We build wheel hubs that run on a fixed spindle, each on two bearings set facing each other.
We need a single-row tapered roller bearing for them. The hub supplies the grease, the seals and the nut that sets the end play.

1. Volume is 500,000 bearings a year. Aim for a works cost under 25 dollars each.
2. It fits a 40 mm g6 spindle and a 68 mm hub bore, N7 or P7. Bore limits are 0/-0.012 mm, outside limits 0/-0.016 mm and assembled width 19 mm, +0.2/0. Both seats end at shoulders with a 1 mm corner radius.
3. Either ring must work with another maker's to ISO 355. That fixes the inner ring at 19 mm wide and the outer ring at 14.5 mm. The outer raceway has a half angle of 14 degrees 10 minutes and is 56.897 mm across at the back face.
4. Behind the hub shoulder is a 60 mm opening, free for 4 mm.
5. It carries 5 kN radial with 3 kN thrust, always in one direction, for 500 million revolutions at 90% reliability.
6. A kerb strike puts 30 kN radial on one bearing. We want a static safety factor of at least 2.
7. The hub turns at up to 1,500 rpm, in grease, from -40 to 120 °C.
8. Fitters press the outer ring into the hub first. Everything else must arrive and come out as one unit that cannot shed a roller.
9. The maker is a ring-forging and grinding works with its own presses. Its press drives a shaped punch only along three directions at right angles, and cannot turn the work between strokes.

The designer's answer:

**What the wheel asks for**

Thrust is 0.6 of the radial load, so it counts fully towards life. With the outer raceway at 14.17 degrees, the equivalent load is 0.4 × 5 + 0.4 × cot 14.17° × 3 = 6.75 kN. Lasting 500 million revolutions then takes a dynamic rating of 6.75 × 500^0.3 = 43.6 kN. The kerb strike takes a static rating of 2 × 30 = 60 kN. These two figures size the rollers.

The standard fixes the outer raceway, both ring widths, the bore and the outside. I am free to divide the space inside that raceway between rollers, cage and inner ring.

**One apex for everything that rolls**

If the raceways and rollers taper to one point on the axis, their surface speeds match along the whole roller and it rolls without scrubbing. The outer raceway puts that point 112.7 mm beyond its back face. The rollers taper 1.55 degrees a side, so their axes lie at 12.62 degrees and the inner raceway at 11.07.

The taper also squeezes each roller towards its large end, so something must stop it there. A rib on the outer ring would stand in the wide mouth through which the rollers enter, and would break interchange. The rib therefore goes on the inner ring.

**How many rollers, and how thick**

The rollers are 13.8 mm long and taper from 7.06 to 6.31 mm, 6.68 mm at the middle. Corners of 0.7 mm leave 12.4 mm of contact. With 22 of them on a 53.95 mm pitch circle:

- Static, by ISO 76: 44 × (1 - 0.12) × 22 × 12.4 × 6.68 × cos 14.17° = 68.4 kN.
- Dynamic, by ISO 281: 1.1 × 86.4 × (12.4 × cos 14.17°)^(7/9) × 22^(3/4) × 6.68^(29/27) = 51.4 kN.

Nineteen such rollers would give 59 kN static and miss the kerb target. Twenty would pass with only 4% to spare; 22 give 14%. A twenty-third would bring the punched cage bars just under 1.5 mm at their narrowest, and I stop at one and a half sheet thicknesses. At 22 they are 1.8 mm, before the guide faces are cut.

Thicker rollers would eat the inner ring. Its wall is 2.18 mm under the groove at the small end, and 1 mm more roller would leave about 1.2 mm. Thinner ones cost more: 26 rollers of 5.7 mm would pass, at about 70 kN static and 48 kN dynamic, but that is two million more rollers a year to head, grind and load. They add nothing the brief needs, so it stays at 22.

**The sliding contact at the large rib**

The rollers roll on both raceways, but their large ends slide on the rib. The rib face stands at 89.5 degrees to the raceway, and the roller end is a sphere of R110. They touch 0.46 mm from the foot of a face about 1.14 mm high, with an oil wedge around the spot. A sphere struck from the apex, R130.4, would touch this face only 0.1 mm from its foot.

Under 3 kN thrust alone each roller carries 3000 / (22 × sin 14.17°) = 557 N, and pushes on the rib with 557 × sin 3.1° = 30 N.

The rib's inner corner is undercut 0.35 mm, so the grinding wheels for raceway and face can both run out. The raceway still carries the whole roller flank.

**Keeping the rollers on the inner ring**

A full set without a cage would raise the rating, but neighbouring rollers would rub with their surfaces moving in opposite directions, and they would fall out when the unit is lifted. So there is a cage.

Moulded nylon would be at the top of its working range at 120 °C, and a cage machined from solid wastes metal and time. I use a pressing in 1 mm DC01 steel. Its bars lie outside the roller centres and its windows are about 0.5 mm narrower than the rollers, so no roller can drop outward.

A small rib, 47 mm across, closes the other way out. The circle inside the rollers' small ends is 45.03 mm, so the rib overlaps them by almost 1 mm a side.

That rib must pass the rollers once. The cage is therefore made with its wall opened by 4 degrees, which puts its small end 1.29 mm further out on the radius. The rollers tip outward while the rib passes, and a die then closes the cage.

**Steel and processes at this volume**

Rings and rollers are 100Cr6, hardened in oil. The sections are thin enough to harden through, which saves the long furnace time of carburizing a low-carbon steel.

- Rings: forged, turned in two chuckings, hardened, ground and honed. The ribs make undercuts that forging cannot give, so they are turned. The outer ring keeps a flat land of about 1 mm at its thin face.
- Rollers: 11 million a year, so cold-headed from wire, then tumbled, hardened, ground and polished. The grinding adds a crown that drops 0.008 mm at the ends of the flank, to ease the edges when the spindle bends.
- Cage: blanked, drawn to a cone, pierced and trimmed. The press draws along the cage's axis and reaches 8 windows along its two cross directions; the other 14 are broached through pilot holes. A small disc cutter mills the guide faces on the bars' inner edges while the cage is still empty, leaving 0.12 mm of play a side.

Nothing is bought in but steel and rust-preventing oil.

**Putting it together**

1. Stand the open cage small end down and lay a roller in each window from inside.
2. Push the inner ring in from the large side until its small rib has passed the rollers.
3. Close the cage in a die. Ring, rollers and cage are now one unit.
4. Check that it spins freely, lower it into the outer ring, gauge the width and oil it.

**Check against the brief**

1. Cost: not costed. Headed rollers, through-hardened steel, a sheet cage and the roller count serve it. The 25 dollars stay open until the works has priced every operation, broaching and milling included.
2. Fits: met on both seats, still open on the width. The limits are set on bore and outside. The 1.5 mm corner of the inner ring's bore and the outer ring's tapered lead clear the 1 mm shoulder radii. The width is drawn at 19.0 mm; with rollers sorted to 0.002 mm, each raceway is ground to a gauge that adds 0 to 0.1 mm. That uses the whole +0.2/0, and the rollers can add 0.002 / sin 14.17° = 0.008 mm, so the gauge limits must be narrowed by that much before release.
3. Interchange: met; both ring widths (19 and 14.5 mm) and the outer raceway (56.897 mm at 14 degrees 10 minutes) are the standard's.
4. Room behind the hub shoulder: met. The cage stands 1.3 mm past the outer ring's back face, within 55 mm diameter; the opening gives 4 mm and 60 mm.
5. Life: met by calculation, (51.4 / 6.75)^(10/3) = about 870 million revolutions against 500.
6. Kerb strike: met on the static factor of 2, 68.4 / 30 = 2.28, and still 2.18 on the 65.5 kN at which I rate it.
7. Speed and temperature: to be tested in the hub's grease.
8. One unit: met by the overlaps above; the closing is to be tested. The guide faces let a roller out by 0.12 / sin 20° = 0.35 mm. Even with the cage hard over to one side, the small rib keeps 0.98 - 2 × 0.35 = 0.28 mm of overlap.
9. Press: met; it draws along the cage's axis and punches only the 8 windows that its two cross directions reach.

**Where it is weak**

- Closing shrinks the cage's small ring by about 5%, which needs a trial in the die.
- The small rib passes the tipped rollers with little to spare. The cage's opening angle has to be confirmed against the tolerances of cage, rollers and rib.
- Broached windows and milled guide faces cost more than an indexed punch and a coining stroke would. That is the price of this press. Four of the punched windows also lie about 12 degrees off the punch's line, which shifts their outer edges slightly; no roller touches those edges.
- The crown is light, so near the static rating the roller ends still see a stress peak. It must be worked out for the kerb strike with the spindle bent, and the crown deepened if the ends would dent.

design.py (build123d, millimetres) builds the pieces and their assembly, and ends with product, the parts list, where each made piece names the folder of its shop programs.

FILE: design.py
"""Single-row tapered roller bearing, 40 x 68 x 19."""
from math import cos, log, pi, radians, sin, sqrt, tan

from build123d import *


# ISO 355, size 32008: the cone slides on a g6 spindle, and the cup is pressed into an N7 or P7 hub
BORE = 40
OUTSIDE = 68
BORE_LIMITS, OUTSIDE_LIMITS = [-0.012, 0], [-0.016, 0]  # ISO 492, normal class
CONE_WIDTH = 19
CUP_WIDTH = 14.5
CUP_THROAT, CUP_ANGLE = 56.897, 14 + 10 / 60  # the standard's raceway, which takes any maker's cone

# Raceways, rollers and cage taper to one apex, so far beyond the cup's back face and the cone's front face
APEX = CUP_THROAT / 2 / tan(radians(CUP_ANGLE))
ROLLER_TAPER = 1.55  # a side
ROLLER_ANGLE = CUP_ANGLE - ROLLER_TAPER
CONE_ANGLE = CUP_ANGLE - 2 * ROLLER_TAPER

# Cup
CUP_LEAD, CUP_LEAD_ANGLE = 2.5, 15  # leads it into the hub
CUP_BACK_CORNER = 1.5
CUP_FRONT_CORNER = 0.6
EDGE = 0.3  # the other edges of both rings

# Rollers; their ends are measured from the apex
ROLLERS = 22
ROLLER_LENGTH = 13.8
ROLLER_END = 130.4
ROLLER_START = ROLLER_END - ROLLER_LENGTH
ROLLER_CORNER = 0.7
CROWN = 0.005  # factor of a logarithmic crown, which drops 0.008 at the ends of the flank
END_RADIUS = 110  # the large end is a sphere of 84% of its distance from the apex, which leaves an oil wedge all round
DIMPLE_R, DIMPLE_DEPTH = 4, 0.2  # in the large end

# Cone
SMALL_RIB_D = 47
SMALL_RIB_WIDTH = 1.2
LARGE_RIB_D = 54.7
RIB_FOOT_D, RIB_EDGE = 52.1, 0.15  # where the large rib's face begins, and the radius at its tip
RIB_ANGLE = CONE_ANGLE + 0.5  # the rollers' ends touch that face at mid height
RELIEF_R, RELIEF_DEPTH = 0.5, 0.2  # groove at the small rib
UNDERCUT_R, UNDERCUT_DEPTH, UNDERCUT_RAMP = 0.3, 0.35, 50  # in the large rib's corner, where both wheels run out
BORE_FRONT_CORNER = 1
BORE_BACK_CORNER = 1.5  # clears a spindle fillet of R1

# Cage
SHEET = 1
CAGE_ANGLE = CUP_ANGLE - 0.5
CAGE_FLANGE_Z, CAGE_RIM_Z = -1.3, 16.4
CAGE_HOLE = 49
CAGE_BEND = 1
CAGE_RIM_EDGE = 0.4
WINDOW_SMALL, WINDOW_LARGE = 5.8, 6.6  # narrower than the roller at both ends
WINDOW_CORNER = 0.3
END_PLAY = 0.2  # at each end of a roller
SIDE_PLAY, GUIDE_ANGLE = 0.12, 20  # at each guide face, cut on the bars' inner edges before the rollers go in
SPREAD = 4  # degrees by which the wall stands open until the small rib has passed the rollers

LEAN, LEAN_HEADING = 19.2, -10
FIRST_ROLLER = 4
CROSSING = 8.5
CROSSING_Z = (CONE_WIDTH - CROSSING - EDGE) * cos(radians(LEAN)) + (LARGE_RIB_D / 2 - EDGE) * sin(radians(LEAN)) + EDGE
LIFT = 34


def on_ray(angle, distance):
    """(r, z) on a ray from the apex, at a distance along it."""
    return distance * sin(radians(angle)), distance * cos(radians(angle)) - APEX


def at_height(angle, z):
    """(r, z) on a ray from the apex, at a height."""
    return (APEX + z) * tan(radians(angle)), z


def on_rib(diameter):
    """(r, z) on the large rib's face, which is tangent to the rollers' end spheres."""
    r, z = on_ray(ROLLER_ANGLE, ROLLER_END - END_RADIUS)
    return diameter / 2, z + END_RADIUS / cos(radians(RIB_ANGLE)) - (diameter / 2 - r) * tan(radians(RIB_ANGLE))


def roller_radius(z):
    """A roller's radius, so far from its small end."""
    return (ROLLER_START + z) * tan(radians(ROLLER_TAPER))


def roller_flank():
    """(r, z) along a roller's flank: its taper less its crown."""
    stations = [(x, ROLLER_LENGTH * (1 + x) / 2) for x in (sin(radians(a)) for a in range(-80, 81, 10))]
    return [(roller_radius(z) + CROWN * log(1 - x**2), z) for x, z in stations]


def roller_end(r):
    """Height of a roller's large end, at a radius."""
    return ROLLER_LENGTH - END_RADIUS + sqrt(END_RADIUS**2 - r**2)


def corners(sketch, *points):
    """The sketch's corners at these points."""
    return [sketch.vertices().sort_by_distance((*p, 0))[0] for p in points]


RELIEF = (at_height(CONE_ANGLE, SMALL_RIB_WIDTH + RELIEF_R)[0] - RELIEF_DEPTH + RELIEF_R, SMALL_RIB_WIDTH + RELIEF_R)
RACEWAY = [at_height(CONE_ANGLE, RELIEF[1]), on_ray(CONE_ANGLE, ROLLER_END - ROLLER_CORNER)]  # it carries the rollers' whole flank
UNDERCUT_Z = on_rib(RIB_FOOT_D)[1] + UNDERCUT_DEPTH
UNDERCUT = [(RACEWAY[1][0] - (UNDERCUT_Z - RACEWAY[1][1]) * tan(radians(UNDERCUT_RAMP)), UNDERCUT_Z), (RIB_FOOT_D / 2, UNDERCUT_Z)]
ROLLER_SEAT = Pos(0, 0, -APEX) * Rot(0, ROLLER_ANGLE, 0) * Pos(0, 0, ROLLER_START)
CAGE_RIM = at_height(CAGE_ANGLE, CAGE_RIM_Z)


def make_cup():
    r = OUTSIDE / 2
    back, front = (r - CUP_LEAD * tan(radians(CUP_LEAD_ANGLE)), 0), (r, CUP_WIDTH)
    raceway = [at_height(CUP_ANGLE, CUP_WIDTH), at_height(CUP_ANGLE, 0)]
    with BuildPart() as cup:
        with BuildSketch(Plane.XZ) as section:
            Polygon(back, (r, CUP_LEAD), front, *raceway, align=None)
            fillet(corners(section, back), CUP_BACK_CORNER)
            fillet(corners(section, front), CUP_FRONT_CORNER)
            fillet(corners(section, *raceway), EDGE)
        revolve(axis=Axis.Z)
    return cup.part


def make_cone():
    front, back = (BORE / 2, 0), (BORE / 2, CONE_WIDTH)
    small_rib = [(SMALL_RIB_D / 2, 0), (SMALL_RIB_D / 2, SMALL_RIB_WIDTH)]
    large_rib = [on_rib(RIB_FOOT_D), on_rib(LARGE_RIB_D), (LARGE_RIB_D / 2, CONE_WIDTH)]
    with BuildPart() as cone:
        with BuildSketch(Plane.XZ) as section:
            Polygon(front, *small_rib, (RELIEF[0], SMALL_RIB_WIDTH), *RACEWAY, *UNDERCUT, *large_rib, back, align=None)
            fillet(corners(section, front), BORE_FRONT_CORNER)
            fillet(corners(section, back), BORE_BACK_CORNER)
            fillet(corners(section, *small_rib, large_rib[2]), EDGE)
            fillet(corners(section, large_rib[1]), RIB_EDGE)
            fillet(corners(section, *UNDERCUT), UNDERCUT_R)
            with Locations(RELIEF):
                Circle(RELIEF_R, mode=Mode.SUBTRACT)
        revolve(axis=Axis.Z)
    return cone.part


def make_roller():
    flank = roller_flank()
    small, large = (flank[0][0], 0), (flank[-1][0], roller_end(flank[-1][0]))
    with BuildPart() as roller:
        with BuildSketch(Plane.XZ) as section:
            with BuildLine():
                Polyline((0, ROLLER_LENGTH), (0, 0), small)
                Spline(small, *flank[1:-1], large)
                RadiusArc((0, ROLLER_LENGTH), large, END_RADIUS)
            make_face()
            fillet(corners(section, small, large), ROLLER_CORNER)
            with Locations((0, ROLLER_LENGTH - DIMPLE_DEPTH + DIMPLE_R)):
                Circle(DIMPLE_R, mode=Mode.SUBTRACT)
        revolve(axis=Axis.Z)
    return roller.part


def opening(spread):
    """How far the cage's small end stands out while its wall is spread."""
    return (CAGE_RIM_Z - CAGE_FLANGE_Z) * (tan(radians(CAGE_ANGLE)) - tan(radians(CAGE_ANGLE - spread)))


def cage_section(spread):
    """Corners of the cage's section: hole, knee and rim outside, then rim, knee and hole inside."""
    a, inside = radians(CAGE_ANGLE - spread), CAGE_FLANGE_Z + SHEET
    hole, knee = CAGE_HOLE / 2 + opening(spread), at_height(CAGE_ANGLE, CAGE_FLANGE_Z)[0] + opening(spread)
    return [(hole, CAGE_FLANGE_Z), (knee, CAGE_FLANGE_Z), CAGE_RIM, (CAGE_RIM[0] - SHEET / cos(a), CAGE_RIM_Z),
            (knee - SHEET / cos(a) + SHEET * tan(a), inside), (hole, inside)]


def cage_window(spread):
    """Half width, place along the roller, and widening while spread, at both ends of a window. The bars keep their width."""
    gain = pi * opening(spread) / ROLLERS
    return [(WINDOW_SMALL / 2 + gain, -END_PLAY, gain), (WINDOW_LARGE / 2, ROLLER_LENGTH + END_PLAY, 0)]


def pocket_plane(spread):
    """At a roller's small end: z along the roller, x outward. It swings with the wall about the rim."""
    rim = Pos(CAGE_RIM[0], 0, CAGE_RIM_Z)
    return Plane(rim * Rot(0, -spread, 0) * rim.inverse() * ROLLER_SEAT)


def cage_pocket(spread):
    """A window, and the wedge between its two guide faces."""
    seat, ends = pocket_plane(spread), cage_window(spread)
    with BuildPart() as pocket:
        for _, z, gain in ends:
            width = 2 * (roller_radius(z) + SIDE_PLAY) / cos(radians(GUIDE_ANGLE)) + 2 * gain
            with BuildSketch(seat.offset(z)):
                Trapezoid(width, 2 * SHEET, 90 - GUIDE_ANGLE, rotation=-90, align=(Align.CENTER, Align.MIN))
        loft()
        with BuildSketch(Plane(seat.origin, x_dir=seat.y_dir, z_dir=seat.x_dir)) as window:
            Polygon(*[(y, z) for y, z, _ in ends], *[(-y, z) for y, z, _ in ends[::-1]], align=None)
            fillet(window.vertices(), WINDOW_CORNER)
        extrude(amount=roller_radius(0))
    return pocket.part


def make_cage(spread=0):
    outline, pocket = cage_section(spread), cage_pocket(spread)
    with BuildPart() as cage:
        with BuildSketch(Plane.XZ) as section:
            Polygon(*outline, align=None)
            fillet(corners(section, outline[4]), CAGE_BEND)
            fillet(corners(section, outline[1]), CAGE_BEND + SHEET)
            fillet(corners(section, CAGE_RIM), CAGE_RIM_EDGE)
        revolve(axis=Axis.Z)
        with PolarLocations(0, ROLLERS):
            add(pocket, mode=Mode.SUBTRACT)
    return cage.part


if __name__ == "__main__":
    heading = Rot(0, 0, LEAN_HEADING)
    leaning = Pos(0, 0, CROSSING_Z) * heading * Rot(0, 180 - LEAN, FIRST_ROLLER) * Pos(0, 0, -CROSSING)
    seats = {n: Plane(leaning * turn * ROLLER_SEAT) for n, turn in enumerate(PolarLocations(0, ROLLERS), 1)}
    roller = make_roller()
    assembly = Compound(children=[
        Location() * make_cup(),  # Cup-1
        leaning * make_cone(),  # Cone-1
        leaning * make_cage(),  # Cage-1
        *[seat.location * roller for seat in seats.values()],  # Roller
    ])

    axis = Plane(leaning).z_dir
    pivot = heading * Pos((CROSSING_Z - CROSSING) / 2 * tan(radians(LEAN / 2)), 0, (CROSSING_Z + CROSSING) / 2)
    # Turns of a roller while the cage goes once round the cone
    spins = sin(radians(CONE_ANGLE)) / sin(radians(ROLLER_TAPER))
    # Where the rings meet hub and spindle
    cup_seat, cone_seat = [OUTSIDE / 2, 0, CUP_WIDTH / 2], [BORE / 2, 0, CONE_WIDTH / 2]

    product = {
        "name": "Tapered roller bearing 40 x 68 x 19",
        "yearly": 500000,
        "part_of": "wheel hub",
        "pieces": {
            "Cup": {"folder": "cup", "material": "bearing steel 100Cr6", "finish": "ground steel"},
            "Cone": {"folder": "cone", "material": "bearing steel 100Cr6", "finish": "ground steel"},
            "Roller": {"folder": "roller", "material": "bearing steel 100Cr6", "finish": "polished steel"},
            "Cage": {"folder": "cage", "material": "steel DC01", "finish": "blasted steel", "set": True},
        },
        # Both rings seat on their back faces. With rollers of one 0.002 size group, each raceway is ground to a gauge
        # that adds 0 to 0.1 to the assembled width, for the 19 +0.2/0 of ISO 492
        "tolerances": {
            "Cup": {"datums": [[(CUP_THROAT + OUTSIDE) / 4, 0, 0], cup_seat], "features": [{"at": cup_seat, "size": OUTSIDE_LIMITS}]},
            "Cone": {"datums": [[(BORE + LARGE_RIB_D) / 4, 0, CONE_WIDTH], cone_seat], "features": [{"at": cone_seat, "size": BORE_LIMITS}]},
        },
        "bodies": {"cup": ["Cup-1"], "cone": ["Cone-1"], "cage": ["Cage-1"], **{f"roller {n}": [f"Roller-{n}"] for n in seats}},
        "joints": [
            {"name": "fit", "type": "turn-slide", "on": "cup", "moves": "cone", "at": pivot.position, "axis": [0, 0, 1],
             "about": -Plane(heading).y_dir, "range": {"slide": [0, LIFT], "turn": [0, 180 - LEAN]},
             "after": {"fit.slide": LIFT}, "lifts_off": True, "comes_out": True, "lifted": True},
            # As on a wheel spindle, the cone stands and the cage goes round it. The seated cup also turns without end,
            # 1.78 times for each turn of the cage
            {"name": "run", "type": "hinge", "on": "cone", "moves": "cage", "at": leaning.position, "axis": axis},
            # A roller has no axle: its pocket, the raceways and the large rib guide it
            *[{"name": f"roller {n}", "type": "hinge", "on": "cage", "moves": f"roller {n}", "at": seat.origin, "axis": seat.z_dir}
              for n, seat in seats.items()],
        ],
        "couples": [
            {"follows": "run", "drive": "roller 1", "ratio": 1 / spins, "between": ["Cone-1", "Roller-1"], "friction": True, "planet": True},
            *[{"follows": f"roller {n}", "drive": "roller 1", "ratio": 1, "between": [f"Roller-{n}", "Cone-1"], "friction": True, "planet": True}
              for n in seats if n > 1],
        ],
        "order": [
            {"put": ["Cup-1"]},
            {"group": "cone assembly", "steps": [
                {"put": ["Cage-1"]},
                *[{"put": [f"Roller-{n}"], "path": [seat.x_dir * -10, axis * LIFT]} for n, seat in seats.items()],
                {"put": ["Cone-1"], "from": axis, "travel": LIFT, "aside": {f"Roller-{n}": seat.x_dir * opening(SPREAD) for n, seat in seats.items()}},
            ]},
            {"put": ["@cone assembly"], "from": [0, 0, 1], "travel": LIFT},
        ],
        "show": [
            {"move": {"fit.slide": LIFT}, "seconds": 0.8},
            {"move": {"roller 1": 120 * spins}, "seconds": 1.5},
            {"move": {"fit.turn": 180 - LEAN}, "seconds": 1},
            {"move": {"fit.slide": 0}, "seconds": 0.8},
            {"move": {"roller 1": 360 * spins}, "seconds": 2.5, "steady": True},
        ],
        "spec": {"size": [OUTSIDE, OUTSIDE, None], "grams": 270,
                 "loads": [{"on": "Cone-1", "newtons": 65500, "way": [1, 0, 0]}, {"on": "Cone-1", "newtons": 3000, "way": [0, 0, -1]}]},
    }
